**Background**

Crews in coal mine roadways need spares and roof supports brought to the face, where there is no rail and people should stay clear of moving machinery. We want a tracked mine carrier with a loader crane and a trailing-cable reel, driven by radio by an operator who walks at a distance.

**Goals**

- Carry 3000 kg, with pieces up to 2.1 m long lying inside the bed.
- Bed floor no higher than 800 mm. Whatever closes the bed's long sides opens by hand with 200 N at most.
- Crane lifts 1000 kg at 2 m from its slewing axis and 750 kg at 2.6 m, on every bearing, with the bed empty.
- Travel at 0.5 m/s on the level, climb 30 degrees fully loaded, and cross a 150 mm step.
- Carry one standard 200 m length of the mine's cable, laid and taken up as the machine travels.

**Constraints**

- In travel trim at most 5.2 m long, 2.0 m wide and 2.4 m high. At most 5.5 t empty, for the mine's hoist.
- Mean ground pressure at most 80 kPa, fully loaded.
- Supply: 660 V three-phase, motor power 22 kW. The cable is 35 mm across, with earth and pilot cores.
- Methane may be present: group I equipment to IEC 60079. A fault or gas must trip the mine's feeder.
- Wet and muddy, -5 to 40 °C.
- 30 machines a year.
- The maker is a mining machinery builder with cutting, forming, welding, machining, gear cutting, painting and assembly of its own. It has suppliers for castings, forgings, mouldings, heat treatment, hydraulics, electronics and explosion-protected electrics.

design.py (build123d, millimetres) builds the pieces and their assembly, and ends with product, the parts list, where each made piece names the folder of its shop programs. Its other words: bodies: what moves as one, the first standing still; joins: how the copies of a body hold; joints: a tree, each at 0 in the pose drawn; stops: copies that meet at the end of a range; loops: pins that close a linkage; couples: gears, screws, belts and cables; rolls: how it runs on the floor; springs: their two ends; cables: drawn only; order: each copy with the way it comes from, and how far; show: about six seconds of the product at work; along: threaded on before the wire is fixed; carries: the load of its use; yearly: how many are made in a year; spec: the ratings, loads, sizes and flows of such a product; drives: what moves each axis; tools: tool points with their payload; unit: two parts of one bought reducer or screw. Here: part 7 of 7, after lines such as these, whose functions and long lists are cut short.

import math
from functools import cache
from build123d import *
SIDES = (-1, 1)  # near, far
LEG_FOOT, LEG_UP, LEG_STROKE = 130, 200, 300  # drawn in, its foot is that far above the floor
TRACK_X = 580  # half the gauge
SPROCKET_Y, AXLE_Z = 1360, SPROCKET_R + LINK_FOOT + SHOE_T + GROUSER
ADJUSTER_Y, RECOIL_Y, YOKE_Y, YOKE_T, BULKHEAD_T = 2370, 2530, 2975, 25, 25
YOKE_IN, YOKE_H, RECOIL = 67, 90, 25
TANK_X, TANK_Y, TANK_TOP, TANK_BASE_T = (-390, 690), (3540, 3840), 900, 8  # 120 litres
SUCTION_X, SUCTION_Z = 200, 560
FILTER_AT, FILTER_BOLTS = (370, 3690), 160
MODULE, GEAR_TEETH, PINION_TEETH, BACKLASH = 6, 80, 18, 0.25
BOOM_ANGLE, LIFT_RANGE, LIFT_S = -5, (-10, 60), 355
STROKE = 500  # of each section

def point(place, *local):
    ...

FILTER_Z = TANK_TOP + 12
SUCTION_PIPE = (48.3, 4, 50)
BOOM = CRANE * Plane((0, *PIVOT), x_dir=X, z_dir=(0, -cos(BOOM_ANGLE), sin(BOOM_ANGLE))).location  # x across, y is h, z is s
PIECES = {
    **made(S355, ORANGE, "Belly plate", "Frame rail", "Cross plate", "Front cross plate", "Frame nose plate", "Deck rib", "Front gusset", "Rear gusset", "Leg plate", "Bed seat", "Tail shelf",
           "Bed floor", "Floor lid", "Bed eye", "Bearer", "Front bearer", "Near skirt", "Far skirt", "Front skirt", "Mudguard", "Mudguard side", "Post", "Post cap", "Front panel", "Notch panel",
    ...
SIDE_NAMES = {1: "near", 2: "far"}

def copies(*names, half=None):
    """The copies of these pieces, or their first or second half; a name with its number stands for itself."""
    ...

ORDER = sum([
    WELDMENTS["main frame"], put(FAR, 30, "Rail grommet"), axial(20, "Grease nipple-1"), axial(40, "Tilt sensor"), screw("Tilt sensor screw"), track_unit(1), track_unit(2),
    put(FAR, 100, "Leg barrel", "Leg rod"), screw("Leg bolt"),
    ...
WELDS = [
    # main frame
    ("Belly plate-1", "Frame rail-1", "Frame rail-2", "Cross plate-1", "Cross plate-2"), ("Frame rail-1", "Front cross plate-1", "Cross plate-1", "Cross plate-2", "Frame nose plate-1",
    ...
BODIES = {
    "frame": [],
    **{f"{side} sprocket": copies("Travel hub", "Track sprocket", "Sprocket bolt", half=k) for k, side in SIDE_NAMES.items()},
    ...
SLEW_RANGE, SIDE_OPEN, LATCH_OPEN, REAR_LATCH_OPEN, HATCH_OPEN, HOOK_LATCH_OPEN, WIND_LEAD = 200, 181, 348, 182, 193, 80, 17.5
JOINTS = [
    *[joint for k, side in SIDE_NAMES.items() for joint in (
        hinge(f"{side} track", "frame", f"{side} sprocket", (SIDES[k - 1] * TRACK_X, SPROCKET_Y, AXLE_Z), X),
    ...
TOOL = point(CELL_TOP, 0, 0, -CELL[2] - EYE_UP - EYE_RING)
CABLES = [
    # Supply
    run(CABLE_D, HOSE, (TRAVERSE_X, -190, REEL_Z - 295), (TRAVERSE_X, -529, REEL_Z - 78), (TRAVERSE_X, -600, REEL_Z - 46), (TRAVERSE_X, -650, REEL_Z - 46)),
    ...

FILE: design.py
product = {
    "name": "Tracked mine carrier robot with loader crane and cable reel",
    "yearly": 30,
    "pieces": PIECES,
    "bodies": BODIES,
    "joins": [[first, other, "weld"] for first, *others in WELDS for other in others] + [[bush, "Pivot boss-1", "press"] for bush in copies("Pivot bush")]
             + [["Shaft plug-1", "Reel shaft-1", "press"], ["Eye bolt-1", "Hook-1", "linked"], ["Material box-1", "Bed floor-1", "rests"], ["Pipe bundle-1", "Material box-1", "rests"]]
             + [[lid, f"Bearer-{n}", "rests"] for k in (1, 2) for lid in copies("Floor lid", half=k) for n in (k, k + 1)],
    "joints": JOINTS,
    "stops": [stop for k, side in SIDE_NAMES.items() for stop in (
        {"joint": f"{side} recoil", "at": 0, "between": [f"Yoke plate-{k}", f"Adjuster nut-{k}"]},
        {"joint": f"{side} recoil", "at": RECOIL, "between": [f"Yoke plate-{k}", f"Track adjuster-{k}"]},
        {"joint": f"{side} side", "at": SIDE_OPEN, "between": [f"Side rib-{3 * k - 2}", f"Side buffer-{k}"]},
        {"joint": f"{side} latch", "at": 0, "between": [f"Side latch-{k}", f"Latch pin-{k}"]},
        {"joint": f"{side} rear latch", "at": 0, "between": [f"Rear latch-{k}", f"Latch pin-{k + 2}"]})] + [{"joint": "hook latch", "at": 0, "between": ["Hook latch-1", "Hook-1"]}],
    "loops": [{"between": ["lift rod", "boom"], "at": point(BOOM, 0, 0, LIFT_S), "axis": [1, 0, 0]}],
    "couples": [
        *[{"follows": f"{side} idler", "drive": f"{side} track", "between": [f"Idler-{k}", f"Track sprocket-{k}"], "belt": f"Track chain-{k}"} for k, side in SIDE_NAMES.items()],
        {"follows": "slew pinion", "drive": "slew", "ratio": -GEAR_TEETH / PINION_TEETH, "between": ["Slew pinion-1", "Slewing outer ring-1"]},
        {"follows": "reel motor shaft", "drive": "reel", "between": ["Motor sprocket-1", "Reel sprocket-1"], "belt": "Drive chain-1"},
        {"follows": "wind screw", "drive": "reel", "between": ["Wind screw sprocket-1", "Wind drive sprocket-1"], "belt": "Wind chain-1"},
        {"follows": "level wind", "drive": "wind screw", "ratio": WIND_LEAD / 360, "between": ["Wind follower-1", "Wind screw-1"], "unit": True},
    ],
    "springs": [{"copy": f"Recoil spring-{k}", "from": ["frame", [SIDES[k - 1] * TRACK_X, RECOIL_Y, AXLE_Z]], "to": [f"{side} yoke", [SIDES[k - 1] * TRACK_X, YOKE_Y, AXLE_Z]]} for k, side in SIDE_NAMES.items()],
    "rolls": {"along": [0, -1, 0], "wheels": [[f"{side} track", f"Track sprocket-{k}"] for k, side in SIDE_NAMES.items()]},
    # All drives but the pump's are hydraulic. Leg, lift and telescope have no brake: a holding valve on each cylinder locks its oil in
    "drives": [
        *[{"joint": f"{side} track", "by": [f"Travel motor-{k}", f"Travel hub-{k}"], "rated": 5400, "peak": 5400, "speed": 125, "brake": True} for k, side in SIDE_NAMES.items()],
        {"joint": "leg", "by": ["Leg barrel-1", "Leg rod-1"], "rated": 15000, "peak": 15500, "speed": 80, "brake": True},
        {"joint": "slew", "by": ["Slew motor-1", "Slew motor shaft-1"], "rated": 3600, "peak": 4400, "speed": 12, "brake": True},
        {"joint": "lift", "by": ["Lift barrel-1", "Lift rod-1"], "rated": 32000, "peak": 34000, "speed": 5, "brake": True},
        {"joint": "middle section", "by": ["Extension rod-1", "Extension barrel-1"], "rated": 30000, "peak": 31000, "speed": 100, "brake": True},
        {"joint": "telescope", "by": ["Extension barrel-1", "Extension rod-2"], "rated": 30000, "peak": 31000, "speed": 100, "brake": True},
        {"joint": "reel", "by": ["Reel motor-1", "Reel motor shaft-1"], "rated": 400, "peak": 480, "speed": 150},
        {"joint": "pump shaft", "by": ["Pump motor-1", "Pump motor rotor-1"], "rated": 143, "peak": 300, "speed": 8820},
    ],
    # Load chart with the leg down, 1.4 or more against tipping with the bed empty and the drum full or bare: 1000 kg to 2 m and 750 kg at 2.6 m, on every bearing.
    # The controller keeps to it by the lift cylinder's pressures and the encoders, takes 6% off for each degree of tilt, and stops the crane beyond 8 degrees or with the leg up.
    # Only its top figure stands here
    "tools": [{"on": "Eye bolt-2", "at": TOOL, "payload_kg": 1000}],
    "cables": CABLES,
    "order": ORDER,
    "show": [
        {"move": {"roll": 600, "reel": 110}, "seconds": 1.4},
        {"move": {"leg": LEG_UP}, "seconds": 0.5},
        {"move": {"lift": 38, "hook": 38}, "seconds": 0.9},
        {"move": {"middle section": STROKE, "slew": -35}, "seconds": 0.7},
        {"move": {"telescope": STROKE, "slew": -70}, "seconds": 0.7},
        {"move": {"lift": 0, "hook": 0}, "seconds": 0.9},
        {"move": {"lift": 20, "hook": 20, "telescope": 0}, "seconds": 0.7},
        {"move": {"middle section": 0, "slew": -160}, "seconds": 1.1},
        {"move": {"lift": 0, "hook": 0}, "seconds": 0.7},
    ],
    "carries": [{"on": copies("Bed floor", "Floor lid"), "newtons": 29400}],
    "spec": {"grams": 5100000, "size": [4690, 1750, 2170], "volts": 660, "watts": 22000, "use": "vehicle, wet", "celsius": [-5, 40],
             # The oil's way through the tank; the rest of it lies in hoses and bought units
             "flows": [{"of": "oil", "bar": 0.1, "in": [*FILTER_AT, FILTER_Z - 270], "out": [SUCTION_X, TANK_Y[0] - SUCTION_PIPE[2] + 5, SUCTION_Z], "bore": 38}]},
}
